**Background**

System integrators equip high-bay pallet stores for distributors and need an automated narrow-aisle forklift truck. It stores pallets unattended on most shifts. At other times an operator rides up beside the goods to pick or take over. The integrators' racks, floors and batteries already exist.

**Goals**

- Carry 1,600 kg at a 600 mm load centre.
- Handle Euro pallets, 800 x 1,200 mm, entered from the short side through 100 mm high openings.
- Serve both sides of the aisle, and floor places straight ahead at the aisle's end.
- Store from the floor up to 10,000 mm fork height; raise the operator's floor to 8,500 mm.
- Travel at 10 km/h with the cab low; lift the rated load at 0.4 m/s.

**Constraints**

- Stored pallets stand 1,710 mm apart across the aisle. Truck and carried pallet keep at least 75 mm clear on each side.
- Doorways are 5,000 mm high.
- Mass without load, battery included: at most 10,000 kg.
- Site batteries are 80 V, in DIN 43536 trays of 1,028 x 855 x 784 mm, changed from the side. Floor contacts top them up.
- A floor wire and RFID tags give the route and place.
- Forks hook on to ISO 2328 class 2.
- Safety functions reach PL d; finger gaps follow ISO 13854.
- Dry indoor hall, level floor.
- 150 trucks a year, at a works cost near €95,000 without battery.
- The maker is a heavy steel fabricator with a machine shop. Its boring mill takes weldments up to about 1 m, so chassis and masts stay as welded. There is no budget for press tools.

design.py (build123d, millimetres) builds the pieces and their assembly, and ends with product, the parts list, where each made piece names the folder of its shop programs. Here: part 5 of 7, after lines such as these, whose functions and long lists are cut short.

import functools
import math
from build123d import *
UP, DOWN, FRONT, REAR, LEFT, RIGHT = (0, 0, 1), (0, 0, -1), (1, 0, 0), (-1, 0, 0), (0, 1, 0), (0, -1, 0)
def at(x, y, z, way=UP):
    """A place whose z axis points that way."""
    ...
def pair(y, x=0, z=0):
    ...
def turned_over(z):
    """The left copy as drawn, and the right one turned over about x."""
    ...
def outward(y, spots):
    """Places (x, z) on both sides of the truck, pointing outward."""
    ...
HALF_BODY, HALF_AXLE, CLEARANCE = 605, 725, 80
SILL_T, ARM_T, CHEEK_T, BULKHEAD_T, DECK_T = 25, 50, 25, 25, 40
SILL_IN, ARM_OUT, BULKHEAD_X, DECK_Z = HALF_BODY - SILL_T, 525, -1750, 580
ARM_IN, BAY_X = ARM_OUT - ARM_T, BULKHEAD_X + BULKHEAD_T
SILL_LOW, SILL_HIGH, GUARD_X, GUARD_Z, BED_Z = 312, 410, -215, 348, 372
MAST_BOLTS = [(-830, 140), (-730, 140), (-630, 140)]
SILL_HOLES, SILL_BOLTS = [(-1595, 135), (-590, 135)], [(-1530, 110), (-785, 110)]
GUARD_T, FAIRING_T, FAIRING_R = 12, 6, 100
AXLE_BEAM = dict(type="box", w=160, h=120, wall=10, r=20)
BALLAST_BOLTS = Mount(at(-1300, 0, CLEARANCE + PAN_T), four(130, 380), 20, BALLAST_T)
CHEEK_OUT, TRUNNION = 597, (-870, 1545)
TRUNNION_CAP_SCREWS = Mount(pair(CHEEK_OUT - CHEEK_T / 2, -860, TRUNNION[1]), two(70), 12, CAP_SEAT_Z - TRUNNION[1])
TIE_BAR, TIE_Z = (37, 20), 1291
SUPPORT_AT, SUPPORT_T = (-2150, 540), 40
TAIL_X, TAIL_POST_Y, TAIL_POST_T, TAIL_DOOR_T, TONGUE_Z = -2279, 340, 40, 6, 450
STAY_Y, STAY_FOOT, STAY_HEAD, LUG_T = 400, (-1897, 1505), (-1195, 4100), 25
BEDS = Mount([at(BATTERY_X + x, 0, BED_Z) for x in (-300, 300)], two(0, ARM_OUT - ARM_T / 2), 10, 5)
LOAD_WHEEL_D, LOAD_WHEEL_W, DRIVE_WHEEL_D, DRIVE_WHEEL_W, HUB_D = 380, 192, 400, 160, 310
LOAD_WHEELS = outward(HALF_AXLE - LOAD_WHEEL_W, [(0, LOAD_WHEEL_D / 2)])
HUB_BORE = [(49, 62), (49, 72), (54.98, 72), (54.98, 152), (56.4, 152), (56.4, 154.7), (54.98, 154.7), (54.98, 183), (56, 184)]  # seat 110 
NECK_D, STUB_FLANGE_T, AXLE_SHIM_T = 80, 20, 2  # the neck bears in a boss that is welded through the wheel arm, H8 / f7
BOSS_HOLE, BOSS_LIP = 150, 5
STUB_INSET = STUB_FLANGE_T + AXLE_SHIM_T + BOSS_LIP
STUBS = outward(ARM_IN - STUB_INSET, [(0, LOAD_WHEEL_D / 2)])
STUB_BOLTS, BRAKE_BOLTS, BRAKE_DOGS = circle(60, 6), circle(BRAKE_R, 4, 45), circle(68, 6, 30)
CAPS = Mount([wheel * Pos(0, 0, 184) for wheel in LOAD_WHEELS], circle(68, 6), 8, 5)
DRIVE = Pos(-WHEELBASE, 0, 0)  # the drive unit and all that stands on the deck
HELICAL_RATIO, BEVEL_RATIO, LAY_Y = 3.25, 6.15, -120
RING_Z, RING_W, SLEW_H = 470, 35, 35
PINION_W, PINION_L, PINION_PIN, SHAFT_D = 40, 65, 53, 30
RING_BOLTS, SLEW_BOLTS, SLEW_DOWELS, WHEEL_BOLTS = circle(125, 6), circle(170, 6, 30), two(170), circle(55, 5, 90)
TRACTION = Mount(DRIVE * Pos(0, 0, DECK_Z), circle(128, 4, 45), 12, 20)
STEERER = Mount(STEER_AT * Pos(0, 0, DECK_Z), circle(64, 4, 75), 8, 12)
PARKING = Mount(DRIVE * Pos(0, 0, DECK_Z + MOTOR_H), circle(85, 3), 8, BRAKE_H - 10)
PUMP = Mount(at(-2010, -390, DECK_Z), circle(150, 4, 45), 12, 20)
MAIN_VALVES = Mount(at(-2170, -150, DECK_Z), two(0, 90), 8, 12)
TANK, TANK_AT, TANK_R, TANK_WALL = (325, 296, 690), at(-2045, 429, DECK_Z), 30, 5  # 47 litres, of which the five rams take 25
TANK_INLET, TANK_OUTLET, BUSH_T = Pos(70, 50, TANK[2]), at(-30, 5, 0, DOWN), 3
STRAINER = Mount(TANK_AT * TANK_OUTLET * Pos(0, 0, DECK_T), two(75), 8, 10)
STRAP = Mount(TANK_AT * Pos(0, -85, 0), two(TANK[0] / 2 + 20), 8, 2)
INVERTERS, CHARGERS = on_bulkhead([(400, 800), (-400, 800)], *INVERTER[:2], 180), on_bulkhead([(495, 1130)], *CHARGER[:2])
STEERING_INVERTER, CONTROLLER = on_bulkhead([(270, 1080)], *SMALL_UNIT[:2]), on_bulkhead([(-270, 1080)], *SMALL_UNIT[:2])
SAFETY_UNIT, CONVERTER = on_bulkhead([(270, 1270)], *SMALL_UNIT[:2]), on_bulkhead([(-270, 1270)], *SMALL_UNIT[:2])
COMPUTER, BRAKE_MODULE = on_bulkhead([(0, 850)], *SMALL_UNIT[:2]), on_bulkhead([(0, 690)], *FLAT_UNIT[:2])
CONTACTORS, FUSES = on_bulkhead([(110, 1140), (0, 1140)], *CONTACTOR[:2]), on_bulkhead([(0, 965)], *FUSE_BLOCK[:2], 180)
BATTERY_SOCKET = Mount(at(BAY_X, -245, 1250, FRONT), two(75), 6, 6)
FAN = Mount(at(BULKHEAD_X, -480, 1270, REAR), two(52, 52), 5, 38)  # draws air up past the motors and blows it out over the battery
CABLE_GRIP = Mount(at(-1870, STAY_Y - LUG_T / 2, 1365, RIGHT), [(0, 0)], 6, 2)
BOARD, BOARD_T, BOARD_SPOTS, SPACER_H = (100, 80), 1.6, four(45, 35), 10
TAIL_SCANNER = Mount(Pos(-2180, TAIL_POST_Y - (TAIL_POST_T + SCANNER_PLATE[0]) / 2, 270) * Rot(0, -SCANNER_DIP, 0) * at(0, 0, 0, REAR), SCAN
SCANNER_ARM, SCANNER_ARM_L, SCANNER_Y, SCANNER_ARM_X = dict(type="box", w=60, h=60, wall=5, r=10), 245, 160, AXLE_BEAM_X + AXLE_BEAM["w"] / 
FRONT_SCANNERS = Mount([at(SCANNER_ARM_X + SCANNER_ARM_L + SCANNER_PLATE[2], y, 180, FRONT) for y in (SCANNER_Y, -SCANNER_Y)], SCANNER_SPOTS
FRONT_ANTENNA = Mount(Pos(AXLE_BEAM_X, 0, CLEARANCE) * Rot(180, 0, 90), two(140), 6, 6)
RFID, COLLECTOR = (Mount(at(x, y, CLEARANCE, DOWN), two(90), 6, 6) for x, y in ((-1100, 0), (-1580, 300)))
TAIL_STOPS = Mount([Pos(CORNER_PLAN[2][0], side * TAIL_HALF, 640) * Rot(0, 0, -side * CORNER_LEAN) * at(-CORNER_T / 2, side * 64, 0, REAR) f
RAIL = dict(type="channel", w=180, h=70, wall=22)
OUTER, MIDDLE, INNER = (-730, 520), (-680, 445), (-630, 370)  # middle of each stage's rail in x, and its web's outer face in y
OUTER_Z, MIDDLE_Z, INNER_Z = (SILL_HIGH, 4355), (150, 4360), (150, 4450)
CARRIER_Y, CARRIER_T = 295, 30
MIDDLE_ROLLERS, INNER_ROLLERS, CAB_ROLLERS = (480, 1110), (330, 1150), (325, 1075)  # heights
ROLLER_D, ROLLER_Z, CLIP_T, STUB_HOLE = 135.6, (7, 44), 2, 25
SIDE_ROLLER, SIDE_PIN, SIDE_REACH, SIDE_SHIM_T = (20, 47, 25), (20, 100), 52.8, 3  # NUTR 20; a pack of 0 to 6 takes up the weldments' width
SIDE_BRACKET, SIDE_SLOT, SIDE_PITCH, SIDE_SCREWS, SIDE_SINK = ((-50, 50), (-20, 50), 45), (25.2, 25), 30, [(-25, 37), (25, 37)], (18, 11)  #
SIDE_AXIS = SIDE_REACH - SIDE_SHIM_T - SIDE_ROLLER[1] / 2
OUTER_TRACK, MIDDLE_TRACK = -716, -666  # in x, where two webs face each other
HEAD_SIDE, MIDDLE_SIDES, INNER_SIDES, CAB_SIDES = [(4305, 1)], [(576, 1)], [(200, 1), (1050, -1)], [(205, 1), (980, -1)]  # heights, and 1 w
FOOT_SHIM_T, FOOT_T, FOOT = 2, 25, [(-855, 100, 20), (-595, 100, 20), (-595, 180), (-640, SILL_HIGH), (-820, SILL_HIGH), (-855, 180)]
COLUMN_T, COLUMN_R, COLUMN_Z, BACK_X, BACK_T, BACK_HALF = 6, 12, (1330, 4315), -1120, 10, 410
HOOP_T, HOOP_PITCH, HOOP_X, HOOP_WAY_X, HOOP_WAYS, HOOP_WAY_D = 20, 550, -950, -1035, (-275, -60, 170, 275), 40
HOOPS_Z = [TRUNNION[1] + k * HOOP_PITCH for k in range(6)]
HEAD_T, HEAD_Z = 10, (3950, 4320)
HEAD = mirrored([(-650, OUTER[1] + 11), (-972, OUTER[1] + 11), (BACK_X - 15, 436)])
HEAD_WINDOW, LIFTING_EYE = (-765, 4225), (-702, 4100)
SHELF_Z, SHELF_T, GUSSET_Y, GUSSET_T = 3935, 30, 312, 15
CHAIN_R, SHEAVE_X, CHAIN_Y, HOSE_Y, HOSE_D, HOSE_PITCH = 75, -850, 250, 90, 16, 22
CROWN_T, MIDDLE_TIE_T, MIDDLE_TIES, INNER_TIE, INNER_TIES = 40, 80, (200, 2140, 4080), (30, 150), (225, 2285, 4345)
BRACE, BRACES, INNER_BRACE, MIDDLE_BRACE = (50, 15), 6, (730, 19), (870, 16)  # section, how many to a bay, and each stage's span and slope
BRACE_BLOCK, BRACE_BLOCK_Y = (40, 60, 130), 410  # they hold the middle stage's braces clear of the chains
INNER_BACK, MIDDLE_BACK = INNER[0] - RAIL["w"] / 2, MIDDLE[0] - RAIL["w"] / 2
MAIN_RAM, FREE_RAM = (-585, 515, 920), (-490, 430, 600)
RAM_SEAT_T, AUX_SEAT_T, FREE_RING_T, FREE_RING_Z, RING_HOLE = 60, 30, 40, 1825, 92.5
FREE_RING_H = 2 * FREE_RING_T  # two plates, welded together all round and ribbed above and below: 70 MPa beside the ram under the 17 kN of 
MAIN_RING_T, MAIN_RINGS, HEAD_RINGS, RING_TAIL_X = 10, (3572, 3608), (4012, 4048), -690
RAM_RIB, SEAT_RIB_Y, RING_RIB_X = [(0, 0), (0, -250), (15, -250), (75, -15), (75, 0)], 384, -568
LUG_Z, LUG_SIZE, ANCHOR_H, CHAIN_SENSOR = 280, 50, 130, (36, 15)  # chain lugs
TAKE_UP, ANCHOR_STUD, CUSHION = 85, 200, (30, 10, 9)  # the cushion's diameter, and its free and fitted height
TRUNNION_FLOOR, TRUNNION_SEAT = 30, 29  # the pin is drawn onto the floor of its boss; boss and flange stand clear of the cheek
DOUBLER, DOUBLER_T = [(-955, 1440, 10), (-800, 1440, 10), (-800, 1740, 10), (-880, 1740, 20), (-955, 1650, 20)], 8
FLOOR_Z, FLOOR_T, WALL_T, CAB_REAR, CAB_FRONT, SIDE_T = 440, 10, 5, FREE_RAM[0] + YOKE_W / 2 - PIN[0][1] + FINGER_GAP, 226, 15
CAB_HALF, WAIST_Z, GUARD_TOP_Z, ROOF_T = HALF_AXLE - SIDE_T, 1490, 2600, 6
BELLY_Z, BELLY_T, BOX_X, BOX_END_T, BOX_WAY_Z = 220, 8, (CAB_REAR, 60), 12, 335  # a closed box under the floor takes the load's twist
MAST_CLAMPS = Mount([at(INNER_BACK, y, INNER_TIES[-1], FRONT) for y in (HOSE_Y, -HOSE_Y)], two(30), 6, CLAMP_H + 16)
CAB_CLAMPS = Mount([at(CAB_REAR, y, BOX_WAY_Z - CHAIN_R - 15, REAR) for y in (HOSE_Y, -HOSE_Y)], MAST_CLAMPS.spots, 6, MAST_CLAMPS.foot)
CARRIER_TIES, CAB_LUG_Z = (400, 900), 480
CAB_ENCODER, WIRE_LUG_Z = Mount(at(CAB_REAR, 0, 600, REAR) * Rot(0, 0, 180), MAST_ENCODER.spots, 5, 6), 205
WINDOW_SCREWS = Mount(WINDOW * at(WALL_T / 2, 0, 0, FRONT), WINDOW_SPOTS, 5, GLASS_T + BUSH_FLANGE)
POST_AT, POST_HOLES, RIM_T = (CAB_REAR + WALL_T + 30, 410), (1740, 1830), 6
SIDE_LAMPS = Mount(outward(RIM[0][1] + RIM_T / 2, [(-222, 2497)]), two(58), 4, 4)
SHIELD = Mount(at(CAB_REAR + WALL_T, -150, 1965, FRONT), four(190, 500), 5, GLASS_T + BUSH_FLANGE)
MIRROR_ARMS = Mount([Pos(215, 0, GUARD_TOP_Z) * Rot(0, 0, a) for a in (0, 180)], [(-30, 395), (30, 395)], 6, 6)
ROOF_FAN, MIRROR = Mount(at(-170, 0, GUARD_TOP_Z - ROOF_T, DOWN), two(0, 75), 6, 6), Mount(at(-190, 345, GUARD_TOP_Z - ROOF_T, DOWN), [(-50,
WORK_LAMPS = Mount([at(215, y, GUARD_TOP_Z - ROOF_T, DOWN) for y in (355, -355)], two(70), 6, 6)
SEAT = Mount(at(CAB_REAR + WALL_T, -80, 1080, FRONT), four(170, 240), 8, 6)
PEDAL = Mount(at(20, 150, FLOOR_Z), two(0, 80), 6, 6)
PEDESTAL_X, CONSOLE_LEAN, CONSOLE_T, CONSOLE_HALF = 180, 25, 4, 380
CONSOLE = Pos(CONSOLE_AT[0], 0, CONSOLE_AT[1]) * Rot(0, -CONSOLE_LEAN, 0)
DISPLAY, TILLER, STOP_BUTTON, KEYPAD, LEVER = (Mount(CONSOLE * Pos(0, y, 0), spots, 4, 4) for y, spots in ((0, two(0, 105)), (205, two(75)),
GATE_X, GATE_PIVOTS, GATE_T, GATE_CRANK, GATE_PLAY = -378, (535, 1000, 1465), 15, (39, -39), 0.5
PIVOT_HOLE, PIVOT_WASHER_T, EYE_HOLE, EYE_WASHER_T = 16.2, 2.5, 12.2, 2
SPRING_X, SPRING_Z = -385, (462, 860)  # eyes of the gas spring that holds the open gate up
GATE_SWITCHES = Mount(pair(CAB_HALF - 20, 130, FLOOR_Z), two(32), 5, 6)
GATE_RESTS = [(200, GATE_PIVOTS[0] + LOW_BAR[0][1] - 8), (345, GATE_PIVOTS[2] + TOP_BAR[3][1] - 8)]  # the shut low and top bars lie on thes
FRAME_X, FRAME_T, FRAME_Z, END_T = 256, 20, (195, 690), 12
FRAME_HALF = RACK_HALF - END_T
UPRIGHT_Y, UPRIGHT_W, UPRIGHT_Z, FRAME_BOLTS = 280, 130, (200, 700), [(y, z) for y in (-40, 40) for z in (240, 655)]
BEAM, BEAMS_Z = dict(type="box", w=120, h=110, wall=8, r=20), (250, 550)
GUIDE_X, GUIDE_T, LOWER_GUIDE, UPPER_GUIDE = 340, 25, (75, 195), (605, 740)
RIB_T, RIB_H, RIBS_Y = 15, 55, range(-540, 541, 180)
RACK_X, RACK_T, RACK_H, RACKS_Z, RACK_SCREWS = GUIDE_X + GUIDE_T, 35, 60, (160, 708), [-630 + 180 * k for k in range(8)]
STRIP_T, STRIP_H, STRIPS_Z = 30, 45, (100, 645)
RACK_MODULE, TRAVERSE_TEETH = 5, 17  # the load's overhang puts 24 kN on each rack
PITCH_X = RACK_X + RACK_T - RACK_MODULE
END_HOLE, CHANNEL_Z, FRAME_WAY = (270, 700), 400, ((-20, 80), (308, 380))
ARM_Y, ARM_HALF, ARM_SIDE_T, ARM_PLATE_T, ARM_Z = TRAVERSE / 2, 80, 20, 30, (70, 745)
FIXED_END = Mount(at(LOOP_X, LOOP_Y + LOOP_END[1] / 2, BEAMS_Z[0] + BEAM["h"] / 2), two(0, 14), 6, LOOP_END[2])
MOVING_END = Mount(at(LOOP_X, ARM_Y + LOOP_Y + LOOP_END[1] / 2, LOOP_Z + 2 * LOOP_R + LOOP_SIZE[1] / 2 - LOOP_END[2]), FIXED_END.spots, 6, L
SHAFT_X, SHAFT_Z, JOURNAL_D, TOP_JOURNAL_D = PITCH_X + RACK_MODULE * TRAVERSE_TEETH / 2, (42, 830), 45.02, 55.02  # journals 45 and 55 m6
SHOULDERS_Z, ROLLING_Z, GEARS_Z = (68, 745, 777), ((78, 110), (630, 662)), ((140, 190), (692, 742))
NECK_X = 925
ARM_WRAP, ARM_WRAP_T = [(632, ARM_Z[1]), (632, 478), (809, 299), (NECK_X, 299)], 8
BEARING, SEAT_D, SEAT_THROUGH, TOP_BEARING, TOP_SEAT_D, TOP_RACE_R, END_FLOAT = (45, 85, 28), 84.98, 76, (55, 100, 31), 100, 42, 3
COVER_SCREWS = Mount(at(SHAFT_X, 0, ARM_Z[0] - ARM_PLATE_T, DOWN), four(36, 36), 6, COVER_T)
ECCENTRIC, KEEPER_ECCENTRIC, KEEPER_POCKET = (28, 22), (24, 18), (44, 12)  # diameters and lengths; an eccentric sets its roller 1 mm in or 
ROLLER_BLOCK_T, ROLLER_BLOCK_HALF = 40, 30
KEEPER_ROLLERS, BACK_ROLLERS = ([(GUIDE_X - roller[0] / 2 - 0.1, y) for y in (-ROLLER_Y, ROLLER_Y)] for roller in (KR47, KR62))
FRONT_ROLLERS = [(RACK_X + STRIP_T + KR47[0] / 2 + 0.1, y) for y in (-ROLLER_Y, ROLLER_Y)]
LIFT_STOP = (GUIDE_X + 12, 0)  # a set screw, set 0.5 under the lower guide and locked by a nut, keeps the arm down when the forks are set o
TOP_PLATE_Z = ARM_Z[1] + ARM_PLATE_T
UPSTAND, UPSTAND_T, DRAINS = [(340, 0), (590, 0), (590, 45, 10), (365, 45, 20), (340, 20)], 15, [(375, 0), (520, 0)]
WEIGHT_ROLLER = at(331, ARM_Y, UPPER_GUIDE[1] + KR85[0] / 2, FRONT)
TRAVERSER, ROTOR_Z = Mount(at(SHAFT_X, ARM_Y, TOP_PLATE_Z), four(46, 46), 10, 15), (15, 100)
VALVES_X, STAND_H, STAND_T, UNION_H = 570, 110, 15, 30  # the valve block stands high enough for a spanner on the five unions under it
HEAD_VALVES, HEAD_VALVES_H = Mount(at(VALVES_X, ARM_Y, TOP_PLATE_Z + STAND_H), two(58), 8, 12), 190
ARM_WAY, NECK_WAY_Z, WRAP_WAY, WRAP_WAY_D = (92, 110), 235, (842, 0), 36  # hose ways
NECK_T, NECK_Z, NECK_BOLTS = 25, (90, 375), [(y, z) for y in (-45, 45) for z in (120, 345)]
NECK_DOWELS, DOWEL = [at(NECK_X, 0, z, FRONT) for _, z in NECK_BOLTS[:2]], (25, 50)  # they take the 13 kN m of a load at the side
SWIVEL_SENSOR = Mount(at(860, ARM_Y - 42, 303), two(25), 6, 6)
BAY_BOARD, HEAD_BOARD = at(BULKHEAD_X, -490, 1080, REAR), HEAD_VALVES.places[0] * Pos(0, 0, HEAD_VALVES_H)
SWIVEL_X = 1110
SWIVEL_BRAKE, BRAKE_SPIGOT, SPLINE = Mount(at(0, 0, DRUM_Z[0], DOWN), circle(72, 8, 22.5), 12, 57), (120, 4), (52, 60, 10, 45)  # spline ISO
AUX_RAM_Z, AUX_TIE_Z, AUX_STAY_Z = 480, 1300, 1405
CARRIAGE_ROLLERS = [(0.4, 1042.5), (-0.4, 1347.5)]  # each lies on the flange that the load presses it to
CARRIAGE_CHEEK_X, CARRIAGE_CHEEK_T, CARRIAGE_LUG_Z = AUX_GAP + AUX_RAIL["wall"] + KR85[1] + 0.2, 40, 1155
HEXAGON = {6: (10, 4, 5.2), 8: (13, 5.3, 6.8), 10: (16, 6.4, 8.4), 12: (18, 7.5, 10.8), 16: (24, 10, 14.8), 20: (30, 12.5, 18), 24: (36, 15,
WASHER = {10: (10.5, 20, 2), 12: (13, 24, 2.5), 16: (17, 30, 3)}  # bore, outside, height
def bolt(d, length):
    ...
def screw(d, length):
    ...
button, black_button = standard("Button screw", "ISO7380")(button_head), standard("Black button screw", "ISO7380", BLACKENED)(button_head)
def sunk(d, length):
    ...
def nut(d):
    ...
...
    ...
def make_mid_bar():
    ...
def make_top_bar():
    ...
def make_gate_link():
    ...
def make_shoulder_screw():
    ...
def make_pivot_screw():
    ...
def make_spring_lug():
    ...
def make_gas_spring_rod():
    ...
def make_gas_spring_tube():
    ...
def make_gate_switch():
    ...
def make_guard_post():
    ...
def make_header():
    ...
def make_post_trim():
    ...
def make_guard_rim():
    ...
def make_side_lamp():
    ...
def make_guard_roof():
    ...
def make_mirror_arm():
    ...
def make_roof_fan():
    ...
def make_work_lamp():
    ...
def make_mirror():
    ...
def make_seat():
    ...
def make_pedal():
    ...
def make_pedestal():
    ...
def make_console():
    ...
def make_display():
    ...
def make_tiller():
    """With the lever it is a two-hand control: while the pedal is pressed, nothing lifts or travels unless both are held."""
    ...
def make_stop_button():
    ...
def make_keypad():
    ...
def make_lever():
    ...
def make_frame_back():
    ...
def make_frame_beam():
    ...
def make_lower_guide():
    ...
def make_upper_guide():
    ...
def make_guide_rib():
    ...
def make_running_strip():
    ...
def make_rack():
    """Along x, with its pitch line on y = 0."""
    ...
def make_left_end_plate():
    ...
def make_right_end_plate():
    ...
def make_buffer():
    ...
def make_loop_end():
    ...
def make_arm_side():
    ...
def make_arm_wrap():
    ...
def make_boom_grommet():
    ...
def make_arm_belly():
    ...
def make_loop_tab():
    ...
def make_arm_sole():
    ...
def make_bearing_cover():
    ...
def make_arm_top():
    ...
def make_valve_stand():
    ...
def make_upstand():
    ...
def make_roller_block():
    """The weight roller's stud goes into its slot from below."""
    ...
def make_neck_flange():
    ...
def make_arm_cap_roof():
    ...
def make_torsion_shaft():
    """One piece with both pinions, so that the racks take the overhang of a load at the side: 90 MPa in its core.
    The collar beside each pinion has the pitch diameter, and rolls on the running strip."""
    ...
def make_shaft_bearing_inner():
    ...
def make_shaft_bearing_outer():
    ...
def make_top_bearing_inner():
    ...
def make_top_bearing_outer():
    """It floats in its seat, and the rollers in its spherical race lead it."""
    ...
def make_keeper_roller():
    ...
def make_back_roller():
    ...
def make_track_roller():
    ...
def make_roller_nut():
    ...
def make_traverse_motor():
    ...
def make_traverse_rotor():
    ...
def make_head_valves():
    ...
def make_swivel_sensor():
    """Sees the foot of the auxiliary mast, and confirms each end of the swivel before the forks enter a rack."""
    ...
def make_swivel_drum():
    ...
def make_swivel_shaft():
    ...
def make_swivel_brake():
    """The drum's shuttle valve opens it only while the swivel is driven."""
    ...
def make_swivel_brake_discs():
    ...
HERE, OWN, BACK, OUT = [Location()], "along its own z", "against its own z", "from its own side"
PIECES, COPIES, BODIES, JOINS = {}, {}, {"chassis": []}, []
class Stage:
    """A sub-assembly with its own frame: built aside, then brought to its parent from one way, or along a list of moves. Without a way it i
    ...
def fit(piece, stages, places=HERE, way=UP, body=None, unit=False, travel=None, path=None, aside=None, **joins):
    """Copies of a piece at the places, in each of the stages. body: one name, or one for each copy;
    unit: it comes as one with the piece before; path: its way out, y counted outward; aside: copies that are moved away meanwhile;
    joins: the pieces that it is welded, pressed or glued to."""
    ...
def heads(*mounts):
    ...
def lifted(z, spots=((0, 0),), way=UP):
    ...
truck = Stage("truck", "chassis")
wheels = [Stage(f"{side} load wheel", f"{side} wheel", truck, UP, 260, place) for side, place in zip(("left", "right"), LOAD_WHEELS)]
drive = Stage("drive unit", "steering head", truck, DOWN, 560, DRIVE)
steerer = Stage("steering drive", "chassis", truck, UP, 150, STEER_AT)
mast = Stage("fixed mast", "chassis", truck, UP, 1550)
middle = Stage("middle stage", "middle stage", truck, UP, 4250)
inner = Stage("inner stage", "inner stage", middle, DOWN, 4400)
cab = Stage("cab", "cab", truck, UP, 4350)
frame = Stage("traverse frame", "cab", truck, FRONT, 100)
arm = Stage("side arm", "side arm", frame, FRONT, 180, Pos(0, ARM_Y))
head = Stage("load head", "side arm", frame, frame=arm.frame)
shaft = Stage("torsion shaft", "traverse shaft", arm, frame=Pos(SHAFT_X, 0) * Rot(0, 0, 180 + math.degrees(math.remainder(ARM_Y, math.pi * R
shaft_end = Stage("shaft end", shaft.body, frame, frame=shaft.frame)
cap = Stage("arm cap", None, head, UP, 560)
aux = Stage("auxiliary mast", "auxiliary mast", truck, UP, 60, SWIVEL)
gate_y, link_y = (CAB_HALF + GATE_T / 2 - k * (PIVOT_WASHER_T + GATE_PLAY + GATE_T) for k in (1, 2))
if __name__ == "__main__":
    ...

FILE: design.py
    spring_y = link_y - EYE_WASHER_T - GATE_PLAY - GATE_T
    link_x = GATE_X + GATE_CRANK[0]
    gate_bodies = lambda *parts: [f"{side} {part}" for side in ("left", "right") for part in parts]
    inward = lambda y, spots: [at(x, side * y, z, (0, -side, 0)) for side in (1, -1) for x, z in spots]
    bar_pins = lambda gap: inward(CAB_HALF - gap, [(GATE_X, z) for z in GATE_PIVOTS])
    link_pins = lambda gap: inward(gate_y - GATE_T / 2 - gap, [(link_x, z + GATE_CRANK[1]) for z in GATE_PIVOTS])
    spring_pins = lambda gap: inward(link_y - GATE_T / 2 - gap, [(SPRING_X, z) for z in SPRING_Z])
    bars, spring_ends = gate_bodies("low bar", "mid bar", "top bar"), ["cab", "left gate link", "cab", "right gate link"]
    mast_anchors, inner_anchors = ([place * Rot(0, 0, 90) for place in pair(CHAIN_Y, SHEAVE_X + x, z)] for x, z in ((-CHAIN_R, SHELF_Z), (CHAIN_R, LUG_Z)))
    ring_anchors, cab_anchors = pair(FREE_RAM[1] + CHAIN_R, FREE_RAM[0], FREE_RING_Z), pair(FREE_RAM[1] - CHAIN_R, FREE_RAM[0], CAB_LUG_Z)
    aux_anchor, carriage_anchor = [Pos(0, CHAIN_R, AUX_TIE_Z)], [Pos(0, -CHAIN_R, CARRIAGE_LUG_Z)]
    under = lambda places, depth: [place * at(0, 0, -depth, DOWN) for place in places]
    anchor_sets = lambda stage, name, places: [Stage(f"{name} anchor {k}", None, stage, UP, ANCHOR_STUD - TAKE_UP + 10, place) for k, place in enumerate(places, 1)]
    sensed_anchors = [*anchor_sets(mast, "head", mast_anchors), *anchor_sets(cab, "cab", cab_anchors), *anchor_sets(aux, "auxiliary", aux_anchor)]
    plain_anchors = [*anchor_sets(inner, "foot", inner_anchors), *anchor_sets(inner, "ring", ring_anchors)]
    sensed = {mast: (mast_anchors, SHELF_T), cab: (cab_anchors, LUG_SIZE), aux: (aux_anchor, AUX_SEAT_T)}
    sensor_seats, sensor_nuts = ({stage: under(anchors, depth + more) for stage, (anchors, depth) in sensed.items()} for more in (0, CHAIN_SENSOR[1]))
    handed = lambda x, y, z, left, right: [Pos(x, y, z) * Rot(0, 0, left), Pos(x, -y, z) * Rot(0, 0, right)]
    ring_ribs = lambda z: handed(RING_RIB_X, INNER[1], z, 90, -90)
    inner_rails, middle_rails = [make_left_inner_rail, make_right_inner_rail], [make_left_middle_rail, make_right_middle_rail]
    frame_ends = [make_frame_back, make_frame_beam, make_lower_guide, make_upper_guide]
    gusset_x, seat_z = INNER[0] + RAIL["w"] / 2, FREE_RAM[2] - RAM_SEAT_T
    board_spots = lambda board, z: [board * Pos(*spot, z) for spot in BOARD_SPOTS]
    middle_rollers, inner_rollers = outward(MIDDLE[1], [(OUTER[0], z) for z in MIDDLE_ROLLERS]), outward(INNER[1], [(MIDDLE[0], z) for z in INNER_ROLLERS])
    cab_rollers = outward(CARRIER_Y, [(INNER[0], z) for z in CAB_ROLLERS])
    clips = lambda rollers: [roller * Pos(0, 0, ROLLER_Z[1] + 0.1) for roller in rollers]
    roller_sets = lambda stage, places, way=UP, travel=60: [Stage(f"{stage.body} side rollers {k}", None, stage, way, travel, place) for k, place in enumerate(places, 1)]
    head_sets = roller_sets(truck, side_sets(OUTER[0], OUTER[1] - RAIL["wall"], HEAD_SIDE, -1), LEFT, 85)
    middle_sets, inner_sets = roller_sets(middle, side_sets(OUTER_TRACK, MIDDLE[1], MIDDLE_SIDES)), roller_sets(inner, side_sets(MIDDLE_TRACK, INNER[1], INNER_SIDES))
    cab_sets = roller_sets(cab, side_sets(INNER[0], CARRIER_Y, CAB_SIDES))
    stage_sets, all_sets = [*middle_sets, *inner_sets, *cab_sets], [*middle_sets, *inner_sets, *cab_sets, *head_sets]
    side_axis = lambda x: at(x, 0, SIDE_SHIM_T + SIDE_AXIS, FRONT)
    side_heads = lambda sets: [stage.frame * Pos(*spot, SIDE_SHIM_T + SIDE_BRACKET[2] - SIDE_SINK[1]) for stage in sets for spot in SIDE_SCREWS]
    columns, bays_z = [make_left_column, make_right_column], [z + HOOP_PITCH / 2 for z in HOOPS_Z[:-1]]
    stay_eyes = [(x, y, z) for y in (STAY_Y, -STAY_Y) for x, z in (STAY_FOOT, STAY_HEAD)]
    tank_holes = [TANK_AT * TANK_INLET, TANK_AT * TANK_OUTLET]
    upper_bolts, lower_bolts = ([p for p in frame_bolts(CAB_FRONT - t, REAR) if (p.position.Z > FLOOR_Z) == above] for t, above in ((WALL_T, True), (0, False)))
    carriage_rollers = [at(side * CARRIAGE_CHEEK_X, y, z, (-side, 0, 0)) for side in (-1, 1) for y, z in CARRIAGE_ROLLERS]
    steer_pinion = Pos(0, 0, STEER_PINION_Z) * Rot(0, 0, 3) * Rot(180, 0, 0)
    on_arm = lambda places: [Pos(0, -ARM_Y) * place for place in places]
    run_in = lambda: {copy: (0, 6 * math.pi * RACK_MODULE, 0) for copy in frame.copies if copy in BODIES["cab"]}  # the arm stands six teeth off the end

    assembly = Compound(children=[
        *fit(make_floor_pan, truck),  # Floor pan
        *fit(make_wheel_arm, truck, pair(ARM_IN + ARM_T / 2), OUT, weld=[make_floor_pan]),  # Wheel arm
        *fit(make_axle_boss, truck, outward(ARM_IN - BOSS_LIP, [(0, LOAD_WHEEL_D / 2)]), BACK, weld=[make_wheel_arm]),  # Axle boss
        *fit(make_axle_beam, truck, weld=[make_wheel_arm]),  # Axle beam
        *fit(make_scanner_arm, truck, [at(SCANNER_ARM_X, y, CLEARANCE + AXLE_BEAM["h"] / 2, FRONT) for y in (SCANNER_Y, -SCANNER_Y)], OWN, weld=[make_axle_beam]),  # Scanner arm
        *fit(make_scanner_plate, truck, FRONT_SCANNERS.places, OWN, weld=[make_scanner_arm]),  # Scanner plate
        *fit(make_bulkhead, truck, way=REAR, weld=[make_wheel_arm, make_floor_pan]),  # Bulkhead
        *fit(make_sill, truck, pair(HALF_BODY - SILL_T / 2), OUT, weld=[make_bulkhead]),  # Sill
        *fit(make_sill_cover, truck, turned_over(SILL_HIGH - 5), weld=[make_sill, make_wheel_arm]),  # Sill cover
        *fit(make_guard_end, truck, [Location(), Pos(0, 4 - ARM_OUT - HALF_AXLE)], OUT, weld=[make_sill, make_wheel_arm]),  # Guard end
        *fit(make_guard_fairing, truck, turned_over((CLEARANCE + GUARD_Z) / 2), OUT, weld=[make_sill, make_guard_end]),  # Guard fairing
        *fit(make_guard_top, truck, turned_over(GUARD_Z + GUARD_T / 2), weld=[make_sill, make_guard_end]),  # Guard top
        *fit(make_guard_sole, truck, turned_over(CLEARANCE - GUARD_T / 2), OUT, weld=[make_sill, make_guard_end]),  # Guard sole
        *fit(make_cheek, truck, pair(CHEEK_OUT - CHEEK_T / 2), weld=[make_sill]),  # Cheek

        *fit(make_tie_bar, truck, pair(CHEEK_OUT - TIE_BAR[0] / 2), OUT, weld=[make_bulkhead, make_cheek]),  # Tie bar
        *fit(make_deck, truck, way=REAR, weld=[make_bulkhead]),  # Deck
        *fit(make_drive_plate, truck, weld=[make_deck]),  # Drive plate
        *fit(make_tail_post, truck, pair(TAIL_POST_Y), REAR, weld=[make_deck]),  # Tail post
        *fit(make_scanner_plate, truck, TAIL_SCANNER.places, RIGHT, weld=[make_tail_post]),  # Scanner plate
        *fit(make_left_corner, truck, way=LEFT, weld=[make_deck]),  # Left corner
        *fit(make_right_corner, truck, way=RIGHT, weld=[make_deck]),  # Right corner
        *fit(make_support_block, truck, turned_over(CLEARANCE + SUPPORT_T / 2), weld=[make_left_corner, make_right_corner]),  # Support block
        *fit(make_tank_stop, truck, [TANK_AT * place for place in pair(TANK[1] / 2 + 5, TANK_INLET.position.X)], weld=[make_deck]),  # Tank stop
        *fit(make_stay_lug, truck, pair(STAY_Y), REAR, weld=[make_bulkhead]),  # Stay lug
        *fit(make_hood_bracket, truck, way=REAR, weld=[make_bulkhead]),  # Hood bracket
        *fit(nut(24), truck, pair(SUPPORT_AT[1], SUPPORT_AT[0], CLEARANCE - HEXAGON[24][2]), DOWN),  # Nut M24
        *fit(bolt(24, 80), truck, [at(SUPPORT_AT[0], y, 35, DOWN) for y in (SUPPORT_AT[1], -SUPPORT_AT[1])], OWN),  # Bolt M24x80
        *fit(make_ballast, truck, travel=1400),  # Ballast
        *fit(bolt(20, 170), truck, BALLAST_BOLTS.heads, OWN),  # Bolt M20x170
        *fit(bolt(16, 25), truck, outward(HALF_BODY, SILL_BOLTS), OWN),  # Bolt M16x25

        *fit(make_axle_shim, truck, [stub * Pos(0, 0, STUB_FLANGE_T) for stub in STUBS], BACK),  # Axle shim
        *fit(make_stub_axle, truck, STUBS, BACK, travel=242),  # Stub axle
        *fit(bolt(16, 50), truck, [stub * at(*spot, 0, DOWN) for stub in STUBS for spot in STUB_BOLTS], OWN),  # Bolt M16x50
        *fit(make_wheel_brake, truck, LOAD_WHEELS[:1], OWN, travel=200),  # Wheel brake
        *fit(make_wheel_brake_disc, truck, LOAD_WHEELS[:1], body="left wheel", unit=True),  # Wheel brake disc
        *fit(make_wheel_brake, truck, LOAD_WHEELS[1:], OWN, travel=200),  # Wheel brake
        *fit(make_wheel_brake_disc, truck, LOAD_WHEELS[1:], body="right wheel", unit=True),  # Wheel brake disc
        *fit(screw(10, 70), truck, [stub * at(*spot, STUB_INSET, DOWN) for stub in STUBS for spot in BRAKE_BOLTS], OWN),  # Screw M10x70
        *fit(make_wheel_hub, wheels),  # Wheel hub
        *fit(make_load_tyre, wheels, press=[make_wheel_hub]),  # Load tyre
        *fit(make_wheel_bearing_cup, wheels, lifted(HUB_BORE[1][1]), travel=130, press=[make_wheel_hub]),  # Wheel bearing cup
        *fit(make_wheel_bearing_cone, wheels, lifted(HUB_BORE[1][1]), body="chassis", unit=True),  # Wheel bearing cone
        *fit(make_wheel_circlip, wheels, lifted(HUB_BORE[3][1] + 0.05), travel=40, snap=[make_wheel_hub]),  # Wheel circlip
        *fit(screw(8, 12), wheels, lifted(HUB_BORE[0][1], BRAKE_DOGS, DOWN), OWN),  # Screw M8x12
        *fit(make_axle_nut, truck, [wheel * Pos(0, 0, HUB_BORE[1][1] + 80) for wheel in LOAD_WHEELS], OWN, travel=50),  # Axle nut
        *fit(make_hub_cap, truck, CAPS.places, OWN, body=gate_bodies("wheel")),  # Hub cap
        *fit(black_button(8, 16), truck, CAPS.heads, OWN, body=gate_bodies(*["wheel"] * len(CAPS.spots))),  # Black button screw M8x16

        *fit(make_gearbox, drive),  # Gearbox
        *fit(make_gearbox_input, drive, body="traction rotor", unit=True),  # Gearbox input
        *fit(make_gearbox_lay_shaft, drive, [Pos(0, LAY_Y)], body="lay shaft", unit=True),  # Gearbox lay shaft
        *fit(make_gearbox_output, drive, body="drive wheel", unit=True),  # Gearbox output
        *fit(make_drive_wheel, drive, [AXLE], LEFT, body="drive wheel"),  # Drive wheel
        *fit(bolt(16, 40), drive, [AXLE * at(*spot, 0, DOWN) for spot in WHEEL_BOLTS], OWN, body="drive wheel", travel=100),  # Bolt M16x40
        *fit(make_ring_gear, drive, lifted(RING_Z), travel=80),  # Ring gear
        *fit(make_slew_inner, drive, lifted(RING_Z + RING_W)),  # Slew inner
        *fit(make_slew_outer, drive, lifted(RING_Z + RING_W), body="chassis", unit=True),  # Slew outer
        *fit(screw(12, 75), drive, lifted(RING_Z + RING_W + SLEW_H - 17, RING_BOLTS), OWN),  # Screw M12x75
        *fit(cross_pin(10, 50), truck, [DRIVE * place for place in lifted(DECK_Z - DECK_T - 15, SLEW_DOWELS)], travel=60, press=[make_drive_plate]),  # Cross pin 10x50
        *fit(screw(12, 70), truck, [DRIVE * place for place in lifted(DECK_Z, SLEW_BOLTS)], OWN),  # Screw M12x70

        *fit(make_scanner, truck, TAIL_SCANNER.places + FRONT_SCANNERS.places, OWN),  # Scanner
        *fit(make_guide_antenna, truck, FRONT_ANTENNA.places, OWN),  # Guide antenna
        *fit(make_rfid_reader, truck, RFID.places, OWN),  # Rfid reader
        *fit(make_current_collector, truck, COLLECTOR.places, OWN),  # Current collector
        *fit(screw(6, 12), truck, heads(TAIL_SCANNER, FRONT_SCANNERS), OWN),  # Screw M6x12
        *fit(screw(6, 16), truck, heads(FRONT_ANTENNA, RFID, COLLECTOR), OWN),  # Screw M6x16
        *fit(make_stop_button, truck, TAIL_STOPS.places, OWN),  # Stop button
        *fit(screw(4, 10), truck, TAIL_STOPS.heads, OWN),  # Screw M4x10
        *fit(make_inverter, truck, INVERTERS.places, path=[(-60, 0, 0), (0, 0, 90), (-600, 0, 0)]),  # Inverter
        *fit(make_steering_inverter, truck, STEERING_INVERTER.places, OWN),  # Steering inverter
        *fit(make_vehicle_controller, truck, CONTROLLER.places, OWN),  # Vehicle controller
        *fit(make_safety_controller, truck, SAFETY_UNIT.places, OWN),  # Safety controller
        *fit(make_converter, truck, CONVERTER.places, OWN),  # Converter
        *fit(make_computer, truck, COMPUTER.places, OWN),  # Computer
        *fit(make_brake_module, truck, BRAKE_MODULE.places, OWN),  # Brake module
        *fit(make_charger, truck, CHARGERS.places, OWN),  # Charger
        *fit(make_contactor, truck, CONTACTORS.places, OWN),  # Contactor
        *fit(make_fuse_block, truck, FUSES.places, OWN),  # Fuse block
        *fit(make_battery_socket, truck, BATTERY_SOCKET.places, OWN),  # Battery socket
        *fit(screw(6, 16), truck, heads(INVERTERS, STEERING_INVERTER, CONTROLLER, SAFETY_UNIT, CONVERTER, COMPUTER, BRAKE_MODULE, CHARGERS, CONTACTORS, FUSES, BATTERY_SOCKET), OWN),  # Screw M6x16
        *fit(make_board_spacer, truck, board_spots(BAY_BOARD, 0), OWN),  # Board spacer
        *fit(make_node_board, truck, [BAY_BOARD * Pos(0, 0, SPACER_H)], OWN),  # Node board
        *fit(screw(3, 6), truck, board_spots(BAY_BOARD, SPACER_H + BOARD_T), OWN),  # Screw M3x6
        *fit(make_fan, truck, FAN.places, OWN, travel=220),  # Fan
        *fit(screw(5, 45), truck, FAN.heads, OWN, travel=220),  # Screw M5x45
        *fit(make_cable_grip, truck, CABLE_GRIP.places, OWN),  # Cable grip
        *fit(screw(6, 12), truck, CABLE_GRIP.heads, OWN),  # Screw M6x12

        *fit(make_pump_unit, truck, PUMP.places, path=[(0, 0, 225), (0, -390, 0), (-600, 0, 0)]),  # Pump unit
        *fit(make_steering_motor, steerer, lifted(DECK_Z)),  # Steering motor
        *fit(make_steering_shaft, steerer, [Pos(0, 0, DECK_Z) * Rot(0, 0, 3)], body="steering pinion", unit=True),  # Steering shaft
        *fit(make_pinion, steerer, [steer_pinion], DOWN, body="steering pinion"),  # Pinion
        *fit(cross_pin(10, 50), steerer, [steer_pinion * at(-25, 0, PINION_PIN, FRONT)], OWN, body="steering pinion", press=[make_pinion]),  # Cross pin 10x50
        *fit(make_traction_motor, truck, TRACTION.places, travel=150),  # Traction motor
        *fit(make_traction_rotor, truck, TRACTION.places, body="traction rotor", unit=True),  # Traction rotor
        *fit(make_parking_brake, truck, PARKING.places),  # Parking brake
        *fit(make_parking_brake_disc, truck, PARKING.places, body="traction rotor", unit=True),  # Parking brake disc
        *fit(screw(8, 80), truck, PARKING.heads, OWN, travel=120),  # Screw M8x80
        *fit(screw(12, 40), truck, heads(TRACTION, PUMP), OWN, travel=465),  # Screw M12x40
        *fit(make_lift_valves, truck, MAIN_VALVES.places, REAR),  # Lift valves
        *fit(screw(8, 30), truck, heads(STEERER, MAIN_VALVES), OWN),  # Screw M8x30
        *fit(make_roller_bed, truck, BEDS.places),  # Roller bed
        *fit(screw(10, 20), truck, BEDS.heads, OWN),  # Screw M10x20
        *fit(make_oil_tank, truck, [TANK_AT], path=[(-45, 0, 0), (0, 0, 75), (-10, 0, 0), (0, 0, 47), (-600, 0, 0)]),  # Oil tank
        *fit(make_tank_strap, truck, STRAP.places),  # Tank strap
        *fit(bolt(8, 20), truck, STRAP.heads, OWN),  # Bolt M8x20
        *fit(make_tank_bush, truck, tank_holes, OWN, travel=60, snap=[make_oil_tank]),  # Tank bush
        *fit(make_return_filter, truck, tank_holes[:1], OWN, snap=[make_tank_bush]),  # Return filter
        *fit(make_suction_strainer, truck, STRAINER.places, path=[(0, 0, -60), (0, -30, 0), (0, 0, -540)]),  # Suction strainer
        *fit(bolt(8, 25), truck, STRAINER.heads, OWN, travel=560),  # Bolt M8x25

        *fit(make_mast_back, mast),  # Mast back
        *fit(make_left_column, mast, way=FRONT, weld=[make_mast_back]),  # Left column
        *fit(make_right_column, mast, way=FRONT, weld=[make_mast_back]),  # Right column
        *fit(make_mast_hoop, mast, [Pos(0, 0, z) for z in HOOPS_Z], FRONT, travel=360, weld=[make_mast_back, *columns]),  # Mast hoop
        *fit(make_column_lining, mast, [place for z in bays_z for place in turned_over(z)], FRONT, travel=360, weld=[make_mast_hoop, *columns]),  # Column lining
        *fit(make_outer_rail, mast, rail_places(OUTER, OUTER_Z), FRONT, weld=[*columns, make_mast_hoop, make_column_lining]),  # Outer rail
        *fit(make_mast_foot, mast, pair(ARM_IN - FOOT_SHIM_T - FOOT_T / 2), DOWN, weld=[make_outer_rail]),  # Mast foot
        *fit(make_shelf_gusset, mast, pair(GUSSET_Y), FRONT, travel=500, weld=[make_mast_back, make_mast_hoop]),  # Shelf gusset
        *fit(make_chain_shelf, mast, way=FRONT, travel=500, weld=[make_mast_back, make_shelf_gusset, make_column_lining]),  # Chain shelf
        *fit(make_mast_head, mast, weld=[make_mast_back, make_left_column, make_right_column]),  # Mast head
        *fit(make_head_flange, mast, travel=50, weld=[make_mast_head, make_outer_rail]),  # Head flange
        *fit(make_head_lug, mast, pair(STAY_Y), REAR, weld=[make_mast_head]),  # Head lug
        *fit(make_lifting_eye, mast, outward(HEAD[0][1] + HEAD_T / 2, [LIFTING_EYE]), OWN, weld=[make_mast_head]),  # Lifting eye
        *fit(make_trunnion_boss, mast, outward(OUTER[1] + COLUMN_T, [TRUNNION]), OWN, weld=[make_left_column, make_right_column]),  # Trunnion boss
        *fit(make_trunnion_doubler, mast, pair(OUTER[1] + COLUMN_T + DOUBLER_T / 2), OUT, travel=50, weld=[*columns, make_trunnion_boss]),  # Trunnion doubler
        *fit(make_main_ram_seat, mast, turned_over(MAIN_RAM[2] - RAM_SEAT_T / 2), FRONT, weld=[make_outer_rail]),  # Main ram seat
        *fit(make_main_ram_ring, mast, [place for z in MAIN_RINGS for place in turned_over(z)], FRONT, weld=[make_outer_rail]),  # Main ram ring
        *fit(make_head_ram_ring, mast, [place for z in HEAD_RINGS for place in turned_over(z)], FRONT, weld=[make_outer_rail, make_mast_head]),  # Head ram ring
        *fit(make_foot_shim, truck, pair(ARM_IN - FOOT_SHIM_T / 2), FRONT),  # Foot shim
        *fit(bolt(20, 75), truck, outward(ARM_OUT, MAST_BOLTS), OWN, travel=115),  # Bolt M20x75
        *fit(make_trunnion_pin, truck, outward(OUTER[1] + COLUMN_T + TRUNNION_FLOOR, [TRUNNION]), OWN),  # Trunnion pin
        *fit(screw(20, 55), truck, outward(OUTER[1] + COLUMN_T + TRUNNION_FLOOR + TRUNNION_SEAT, [TRUNNION]), OWN),  # Screw M20x55
        *fit(make_trunnion_cap, truck, pair(CHEEK_OUT - CHEEK_T / 2)),  # Trunnion cap
        *fit(screw(12, 70), truck, TRUNNION_CAP_SCREWS.heads, OWN),  # Screw M12x70

        *fit(make_crown, middle),  # Crown
        *fit(make_left_middle_rail, middle, rail_places(MIDDLE, MIDDLE_Z)[:1], OUT, weld=[make_crown]),  # Left middle rail
        *fit(make_right_middle_rail, middle, rail_places(MIDDLE, MIDDLE_Z)[1:], OUT, weld=[make_crown]),  # Right middle rail
        *fit(make_middle_tie, middle, [Pos(0, 0, z) for z in MIDDLE_TIES], REAR, weld=middle_rails),  # Middle tie
        *fit(make_brace_block, middle, brace_blocks(), REAR, weld=middle_rails),  # Brace block
        *fit(make_middle_brace, middle, zigzag(MIDDLE_BACK - BRACE_BLOCK[0], MIDDLE_TIES, MIDDLE_TIE_T, MIDDLE_BRACE[1]), REAR, weld=[make_brace_block]),  # Middle brace
        *fit(make_roller_stub, middle, middle_rollers, OWN, weld=middle_rails),  # Roller stub
        *fit(make_mast_roller, middle, middle_rollers, OWN),  # Mast roller
        *fit(make_roller_circlip, middle, clips(middle_rollers), OWN, travel=20, snap=[make_roller_stub]),  # Roller circlip
        *fit(make_left_inner_rail, inner, rail_places(INNER, INNER_Z)[:1]),  # Left inner rail
        *fit(make_inner_tie, inner, [Pos(INNER_BACK, 0, z) for z in INNER_TIES], REAR, weld=[make_left_inner_rail]),  # Inner tie
        *fit(make_right_inner_rail, inner, rail_places(INNER, INNER_Z)[1:], OUT, weld=[make_inner_tie]),  # Right inner rail
        *fit(make_inner_brace, inner, zigzag(INNER_BACK, INNER_TIES, INNER_TIE[1], INNER_BRACE[1]), REAR, weld=inner_rails),  # Inner brace
        *fit(make_stage_lug, inner, [place * Rot(0, 0, 180) for place in pair(CHAIN_Y, INNER_BACK - INNER_TIE[0], LUG_Z)], REAR, weld=[make_inner_tie]),  # Stage lug
        *fit(make_free_ram_seat, inner, turned_over(FREE_RAM[2] - RAM_SEAT_T / 2), OUT, weld=inner_rails),  # Free ram seat
        *fit(make_free_ram_ring, inner, [place for k in (0.5, 1.5) for place in turned_over(FREE_RING_Z - k * FREE_RING_T)], OUT, weld=[*inner_rails, make_free_ram_ring]),  # Free ram ring
        *fit(make_seat_gusset, inner, handed(gusset_x + GUSSET_T / 2, 0, seat_z, 0, 180), FRONT, weld=[*inner_rails, make_free_ram_seat]),  # Seat gusset
        *fit(make_ram_rib, inner, pair(SEAT_RIB_Y, gusset_x + GUSSET_T, seat_z), FRONT, weld=[make_seat_gusset, make_free_ram_seat]),  # Ram rib
        *fit(make_ram_rib, inner, [*ring_ribs(FREE_RING_Z - FREE_RING_H), *(rib * Rot(180, 0, 0) for rib in ring_ribs(FREE_RING_Z))], OUT, weld=[*inner_rails, make_free_ram_ring]),  # Ram rib
        *fit(make_wire_lug, inner, way=FRONT, weld=[make_inner_tie]),  # Wire lug
        *fit(make_roller_stub, inner, inner_rollers, OWN, weld=inner_rails),  # Roller stub
        *fit(make_mast_roller, inner, inner_rollers, OWN),  # Mast roller
        *fit(make_roller_circlip, inner, clips(inner_rollers), OWN, travel=20, snap=[make_roller_stub]),  # Roller circlip

        *fit(make_cab_floor, cab),  # Cab floor
        *fit(make_carrier, cab, pair(CARRIER_Y - CARRIER_T / 2), REAR, weld=[make_cab_floor]),  # Carrier
        *fit(make_carrier_tie, cab, [Pos(0, 0, z) for z in CARRIER_TIES], REAR, weld=[make_carrier]),  # Carrier tie
        *fit(make_box_end, cab, [Pos(BOX_X[0], 0), Pos(BOX_X[1] - BOX_END_T, 0)], DOWN, weld=[make_cab_floor, make_carrier]),  # Box end
        *fit(make_cab_belly, cab, way=DOWN, weld=[make_carrier, make_box_end]),  # Cab belly
        *fit(make_cab_lug, cab, [Pos(FREE_RAM[0], side * CARRIER_Y, CAB_LUG_Z) * Rot(0, 0, side * 90) for side in (1, -1)], OUT, weld=[make_carrier]),  # Cab lug
        *fit(make_rear_wall, cab, weld=[make_cab_floor, make_carrier]),  # Rear wall
        *fit(make_front_wall, cab, weld=[make_cab_floor]),  # Front wall
        *fit(make_upright, cab, pair(UPRIGHT_Y), FRONT, weld=[make_cab_floor, make_carrier, make_front_wall]),  # Upright
        *fit(make_spring_lug, cab, pair(link_y, SPRING_X), weld=[make_cab_floor]),  # Spring lug
        *fit(make_gate_post, cab, pair(CAB_HALF + SIDE_T / 2), OUT, weld=[make_cab_floor, make_rear_wall]),  # Gate post
        *fit(make_window_cheek, cab, pair(CAB_HALF + SIDE_T / 2), OUT, weld=[make_cab_floor, make_front_wall]),  # Window cheek
        *fit(make_window_rail, cab, [TOP_RAIL_AT], weld=[make_window_cheek]),  # Window rail
        *fit(make_guard_post, cab, pair(POST_AT[1], POST_AT[0], FLOOR_Z), FRONT, weld=[make_cab_floor, make_rear_wall]),  # Guard post
        *fit(make_header, cab, way=REAR, weld=[make_guard_post]),  # Header
        *fit(make_post_trim, cab, way=FRONT, weld=[make_guard_post, make_header]),  # Post trim
        *fit(make_guard_rim, cab, weld=[make_guard_post]),  # Guard rim
        *fit(make_guard_roof, cab, weld=[make_guard_rim, make_guard_post]),  # Guard roof
        *fit(make_pedestal, cab, [Pos(PEDESTAL_X, 0, FLOOR_Z)], REAR, weld=[make_cab_floor]),  # Pedestal
        *fit(make_knee, cab, pair(UPRIGHT_Y), REAR, weld=[make_cab_floor, make_front_wall]),  # Knee
        *fit(make_console, cab, [CONSOLE], OWN, weld=[make_pedestal]),  # Console
        *fit(make_roller_stub, cab, cab_rollers, OWN, weld=[make_carrier]),  # Roller stub
        *fit(make_mast_roller, cab, cab_rollers, OWN),  # Mast roller
        *fit(make_roller_circlip, cab, clips(cab_rollers), OWN, travel=20, snap=[make_roller_stub]),  # Roller circlip
        *fit(make_side_shim, all_sets),  # Side shim
        *fit(make_side_bracket, stage_sets, lifted(SIDE_SHIM_T)),  # Side bracket
        *fit(make_head_bracket, head_sets, lifted(SIDE_SHIM_T)),  # Head bracket
        *fit(make_side_roller, all_sets, [side_axis(k * SIDE_PITCH - SIDE_ROLLER[2] / 2) for k in (-1, 0, 1)]),  # Side roller
        *fit(cross_pin(*SIDE_PIN), all_sets, [side_axis(-SIDE_PIN[1] / 2)], OWN, press=[make_side_bracket, make_head_bracket]),  # Cross pin 20x100
        *fit(screw(10, 55), middle, side_heads(middle_sets), OWN),  # Screw M10x55
        *fit(screw(10, 55), inner, side_heads(inner_sets), OWN),  # Screw M10x55
        *fit(screw(10, 55), cab, side_heads(cab_sets), OWN),  # Screw M10x55
        *fit(screw(10, 45), truck, outward(OUTER[1], [(OUTER[0] + x, z) for x, z in side_screws(HEAD_SIDE)]), OWN, travel=60),  # Screw M10x45
        *fit(screw(16, 70), truck, pair(MAIN_RAM[1], MAIN_RAM[0], MIDDLE_Z[1] + CROWN_T), OWN, body="middle stage"),  # Screw M16x70
        *fit(make_height_encoder, cab, CAB_ENCODER.places, OWN, travel=280),  # Height encoder
        *fit(make_gate_switch, cab, GATE_SWITCHES.places),  # Gate switch
        *fit(screw(5, 12), cab, heads(CAB_ENCODER, GATE_SWITCHES), OWN, travel=280),  # Screw M5x12
        *fit(make_hose_clamp, cab, CAB_CLAMPS.places, DOWN),  # Hose clamp
        *fit(screw(6, 100), cab, CAB_CLAMPS.heads, OWN),  # Screw M6x100
        *fit(make_hose_clamp, truck, MAST_CLAMPS.places, OWN, body="inner stage"),  # Hose clamp
        *fit(screw(6, 100), truck, MAST_CLAMPS.heads, OWN, body="inner stage"),  # Screw M6x100
        *fit(make_mast_shield, cab, SHIELD.places, path=[(140, 0, 0), (0, 0, -40), (0, 1200, 0)]),  # Mast shield
        *fit(make_glazing_bush, cab, SHIELD.holes, OWN, travel=140),  # Glazing bush
        *fit(button(5, 16), cab, SHIELD.heads, OWN, travel=140),  # Button screw M5x16
        *fit(make_floor_mat, cab, glue=[make_cab_floor]),  # Floor mat
        *fit(make_pedal, cab, PEDAL.places),  # Pedal
        *fit(make_roof_fan, cab, ROOF_FAN.places, OWN),  # Roof fan
        *fit(make_mirror, cab, MIRROR.places, OWN),  # Mirror
        *fit(make_work_lamp, cab, WORK_LAMPS.places, OWN),  # Work lamp
        *fit(screw(6, 12), cab, heads(PEDAL, ROOF_FAN, MIRROR, WORK_LAMPS), OWN, travel=250),  # Screw M6x12
        *fit(make_mirror_arm, cab, MIRROR_ARMS.places),  # Mirror arm
        *fit(make_seat, cab, SEAT.places, path=[(135, 0, 0), (0, 1100, 0)]),  # Seat
        *fit(make_front_pane, cab, WINDOW_SCREWS.places, OWN),  # Front pane
        *fit(button(6, 12), cab, MIRROR_ARMS.heads, OWN),  # Button screw M6x12
        *fit(make_glazing_bush, cab, WINDOW_SCREWS.holes, OWN, travel=140),  # Glazing bush
        *fit(button(5, 16), cab, WINDOW_SCREWS.heads, OWN, travel=140),  # Button screw M5x16
        *fit(button(8, 25), cab, SEAT.heads, OWN, travel=420),  # Button screw M8x25

        *fit(lock_nut(8), cab, under(SEAT.holes, WALL_T), OWN, travel=100),  # Lock nut M8
        *fit(make_display, cab, DISPLAY.places, OWN),  # Display
        *fit(make_tiller, cab, TILLER.places, OWN),  # Tiller
        *fit(make_stop_button, cab, STOP_BUTTON.places, OWN),  # Stop button
        *fit(make_keypad, cab, KEYPAD.places, OWN),  # Keypad
        *fit(make_lever, cab, LEVER.places, OWN),  # Lever
        *fit(make_side_lamp, cab, SIDE_LAMPS.places, OWN),  # Side lamp
        *fit(screw(4, 8), cab, heads(DISPLAY, TILLER, STOP_BUTTON, KEYPAD, LEVER, SIDE_LAMPS), OWN),  # Screw M4x8
        *fit(screw(10, 16), cab, inward(CAB_HALF, GATE_STOPS + GATE_RESTS), OWN),  # Screw M10x16
        *fit(washer(12), cab, bar_pins(0), OWN, travel=40),  # Washer M12
        *fit(make_low_bar, cab, pair(gate_y, GATE_X, GATE_PIVOTS[0]), path=[(0, -60, 0), (0, 0, 1100)], body=gate_bodies("low bar")),  # Low bar
        *fit(make_mid_bar, cab, pair(gate_y, GATE_X, GATE_PIVOTS[1]), path=[(0, -60, 0), (0, 0, 600)], body=gate_bodies("mid bar")),  # Mid bar
        *fit(make_top_bar, cab, pair(gate_y, GATE_X, GATE_PIVOTS[2]), body=gate_bodies("top bar")),  # Top bar
        *fit(make_pivot_screw, cab, bar_pins(PIVOT_WASHER_T), OWN),  # Pivot screw
        *fit(washer(12), cab, link_pins(0), OWN, body=bars, travel=40),  # Washer M12
        *fit(make_gate_link, cab, pair(link_y, link_x, GATE_CRANK[1]), FRONT, body=gate_bodies("gate link")),  # Gate link
        *fit(make_pivot_screw, cab, link_pins(PIVOT_WASHER_T), OWN, body=bars),  # Pivot screw
        *fit(washer(10), cab, spring_pins(0), OWN, body=spring_ends, travel=40),  # Washer M10
        *fit(make_gas_spring_rod, cab, [Pos(SPRING_X, spring_y)], RIGHT, body="left spring rod"),  # Gas spring rod
        *fit(make_gas_spring_tube, cab, [Pos(SPRING_X, spring_y)], body="left spring tube", unit=True),  # Gas spring tube
        *fit(make_gas_spring_rod, cab, [Pos(SPRING_X, -spring_y)], LEFT, body="right spring rod"),  # Gas spring rod
        *fit(make_gas_spring_tube, cab, [Pos(SPRING_X, -spring_y)], body="right spring tube", unit=True),  # Gas spring tube
        *fit(make_shoulder_screw, cab, spring_pins(EYE_WASHER_T), OWN, body=spring_ends),  # Shoulder screw

        *fit(make_frame_back, frame),  # Frame back
        *fit(make_frame_beam, frame, [Pos(FRAME_X + FRAME_T + BEAM["w"] / 2, 0, z) for z in BEAMS_Z], FRONT, weld=[make_frame_back]),  # Frame beam
        *fit(make_lower_guide, frame, way=FRONT, weld=[make_frame_beam]),  # Lower guide
        *fit(make_upper_guide, frame, weld=[make_frame_beam]),  # Upper guide
        *fit(make_guide_rib, frame, [Pos(0, y, UPPER_GUIDE[0]) for y in RIBS_Y], travel=145, weld=[make_frame_beam, make_upper_guide, make_frame_back]),  # Guide rib
        *fit(make_guide_rib, frame, [Pos(0, y, LOWER_GUIDE[1] - RIB_H) for y in RIBS_Y], REAR, weld=[make_frame_beam, make_lower_guide]),  # Guide rib
        *fit(make_left_end_plate, frame, [Pos(0, FRAME_HALF + END_T / 2)], LEFT, weld=frame_ends),  # Left end plate
        *fit(make_right_end_plate, frame, [Pos(0, -FRAME_HALF - END_T / 2)], RIGHT, weld=frame_ends),  # Right end plate
        *fit(make_running_strip, frame, [Pos(RACK_X + STRIP_T / 2, 0, z) for z in STRIPS_Z], FRONT, weld=[make_lower_guide, make_upper_guide]),  # Running strip
        *fit(make_rack, frame, [Pos(PITCH_X, 0, z) * Rot(0, 0, -90) for z in RACKS_Z], FRONT),  # Rack
        *fit(sunk(10, 35), frame, [at(GUIDE_X, y, z, REAR) for z in RACKS_Z for y in RACK_SCREWS], OWN),  # Sunk screw M10x35
        *fit(make_buffer, frame, inward(FRAME_HALF, [(RACK_X + 3, CHANNEL_Z)]), FRONT, travel=100, glue=[make_left_end_plate, make_right_end_plate]),  # Buffer
        *fit(make_loop_end, frame, FIXED_END.places, FRONT, travel=130),  # Loop end
        *fit(screw(6, 65), frame, FIXED_END.heads, OWN),  # Screw M6x65
        *fit(washer(16), truck, lower_bolts, DOWN, body="cab", travel=80),  # Washer M16
        *fit(bolt(16, 50), truck, [place * Pos(0, 0, WASHER[16][2]) for place in lower_bolts], OWN, body="cab"),  # Bolt M16x50
        *fit(bolt(16, 55), truck, upper_bolts, OWN, body="cab", travel=130),  # Bolt M16x55

        *fit(make_arm_sole, arm),  # Arm sole
        *fit(make_arm_side, arm, pair(ARM_HALF - ARM_SIDE_T / 2), weld=[make_arm_sole]),  # Arm side
        *fit(make_arm_belly, arm, weld=[make_arm_side], travel=700),  # Arm belly
        *fit(make_arm_wrap, arm, weld=[make_arm_side]),  # Arm wrap
        *fit(make_neck_flange, arm, way=FRONT, weld=[make_arm_side]),  # Neck flange
        *fit(make_arm_top, arm, weld=[make_arm_side, make_arm_wrap]),  # Arm top
        *fit(make_upstand, arm, pair(ARM_HALF - UPSTAND_T / 2, 0, TOP_PLATE_Z), weld=[make_arm_top]),  # Upstand
        *fit(make_valve_stand, arm, [Pos(VALVES_X + x, 0, TOP_PLATE_Z) for x, _ in HEAD_VALVES.spots], weld=[make_arm_top]),  # Valve stand
        *fit(make_roller_block, arm, weld=[make_arm_top]),  # Roller block
        *fit(make_loop_tab, arm, way=REAR, weld=[make_arm_side]),  # Loop tab
        *fit(make_loop_end, arm, on_arm(MOVING_END.places), REAR),  # Loop end
        *fit(screw(6, 65), arm, on_arm(MOVING_END.heads), OWN),  # Screw M6x65
        *fit(cross_pin(*DOWEL), arm, NECK_DOWELS, OWN, press=[make_neck_flange]),  # Cross pin 25x50
        *fit(make_track_roller, arm, on_arm([WEIGHT_ROLLER]), DOWN, travel=100),  # Track roller
        *fit(make_roller_nut, arm, under(on_arm([WEIGHT_ROLLER]), ROLLER_BLOCK_T), OWN, travel=30),  # Roller nut
        *fit(make_keeper_roller, arm, lifted(ARM_Z[0], FRONT_ROLLERS), path=[(0, 0, 42), (-150, 0, 0)]),  # Keeper roller
        *fit(thin_nut(20, 1.5), arm, lifted(ARM_Z[0] - ARM_PLATE_T + KEEPER_POCKET[1], FRONT_ROLLERS, DOWN), OWN, travel=30),  # Thin nut M20x1.5
        *fit(make_shaft_bearing_outer, arm, [Pos(SHAFT_X, 0, SHOULDERS_Z[0] - BEARING[2])], DOWN, press=[make_arm_sole]),  # Shaft bearing outer
        *fit(make_shaft_bearing_inner, arm, [Pos(SHAFT_X, 0, SHOULDERS_Z[0] - BEARING[2])], body="traverse shaft", unit=True),  # Shaft bearing inner
        *fit(make_bearing_cover, arm, COVER_SCREWS.places, OWN),  # Bearing cover
        *fit(sunk(6, 20), arm, COVER_SCREWS.heads, OWN),  # Sunk screw M6x20
        *fit(make_torsion_shaft, shaft, travel=740),  # Torsion shaft
        *fit(make_top_bearing_outer, arm, [Pos(SHAFT_X, 0, SHOULDERS_Z[1])], travel=150),  # Top bearing outer
        *fit(make_top_bearing_inner, arm, [Pos(SHAFT_X, 0, SHOULDERS_Z[1])], body="traverse shaft", unit=True, press=[make_torsion_shaft]),  # Top bearing inner
        *fit(make_keeper_roller, head, lifted(ARM_Z[0], KEEPER_ROLLERS), path=[(0, 0, 42), (-150, 0, 0)], aside=run_in()),  # Keeper roller
        *fit(thin_nut(20, 1.5), head, lifted(ARM_Z[0] - ARM_PLATE_T + KEEPER_POCKET[1], KEEPER_ROLLERS, DOWN), OWN, travel=30),  # Thin nut M20x1.5
        *fit(make_back_roller, head, lifted(ARM_Z[1], BACK_ROLLERS[1:], DOWN), path=[(0, 0, -52), (0, -260, 0), (0, 0, 160)], aside=run_in()),  # Back roller
        *fit(make_back_roller, head, lifted(ARM_Z[1], BACK_ROLLERS[:1], DOWN), path=[(0, 0, -52), (0, 110, 0), (0, 0, 160)]),  # Back roller
        *fit(thin_nut(24, 1.5), head, lifted(TOP_PLATE_Z, BACK_ROLLERS), travel=60),  # Thin nut M24x1.5
        *fit(set_screw(12, 45), head, lifted(LOWER_GUIDE[0] - 45.5, [LIFT_STOP], DOWN), OWN),  # Set screw M12x45
        *fit(thin_nut(12, 1.75), head, lifted(ARM_Z[0] - ARM_PLATE_T, [LIFT_STOP], DOWN), OWN, travel=20),  # Thin nut M12x1.75
        *fit(make_traverse_motor, head, on_arm(TRAVERSER.places), travel=70),  # Traverse motor
        *fit(make_traverse_rotor, shaft_end, lifted(TOP_PLATE_Z), unit=True),  # Traverse rotor
        *fit(screw(10, 30), head, on_arm(TRAVERSER.heads), OWN, travel=70),  # Screw M10x30
        *fit(make_head_valves, head, on_arm(HEAD_VALVES.places)),  # Head valves
        *fit(screw(8, 30), head, on_arm(HEAD_VALVES.heads), OWN, travel=280),  # Screw M8x30
        *fit(make_board_spacer, head, on_arm(board_spots(HEAD_BOARD, 0)), OWN),  # Board spacer
        *fit(make_node_board, head, on_arm([HEAD_BOARD * Pos(0, 0, SPACER_H)])),  # Node board
        *fit(screw(3, 6), head, on_arm(board_spots(HEAD_BOARD, SPACER_H + BOARD_T)), OWN),  # Screw M3x6
        *fit(make_swivel_drum, head, [Pos(SWIVEL_X, 0)], FRONT),  # Swivel drum
        *fit(make_swivel_shaft, head, [Pos(SWIVEL_X, 0)], body="auxiliary mast", unit=True),  # Swivel shaft
        *fit(bolt(20, 55), head, [at(NECK_X, y, z, REAR) for y, z in NECK_BOLTS], OWN, travel=57),  # Bolt M20x55
        *fit(make_swivel_brake, head, [Pos(SWIVEL_X, 0)], DOWN, travel=60),  # Swivel brake
        *fit(make_swivel_brake_discs, head, [Pos(SWIVEL_X, 0)], body="auxiliary mast", unit=True),  # Swivel brake discs
        *fit(screw(12, 80), head, [Pos(SWIVEL_X, 0) * place for place in SWIVEL_BRAKE.heads], OWN),  # Screw M12x80
        *fit(make_boom_grommet, head, [Pos(*WRAP_WAY, ARM_WRAP[-1][1])], snap=[make_arm_wrap]),  # Boom grommet
        *fit(make_swivel_sensor, head, on_arm(SWIVEL_SENSOR.places)),  # Swivel sensor
        *fit(screw(6, 12), head, on_arm(SWIVEL_SENSOR.heads), OWN),  # Screw M6x12
        *fit(make_arm_cap_roof, cap),  # Arm cap roof
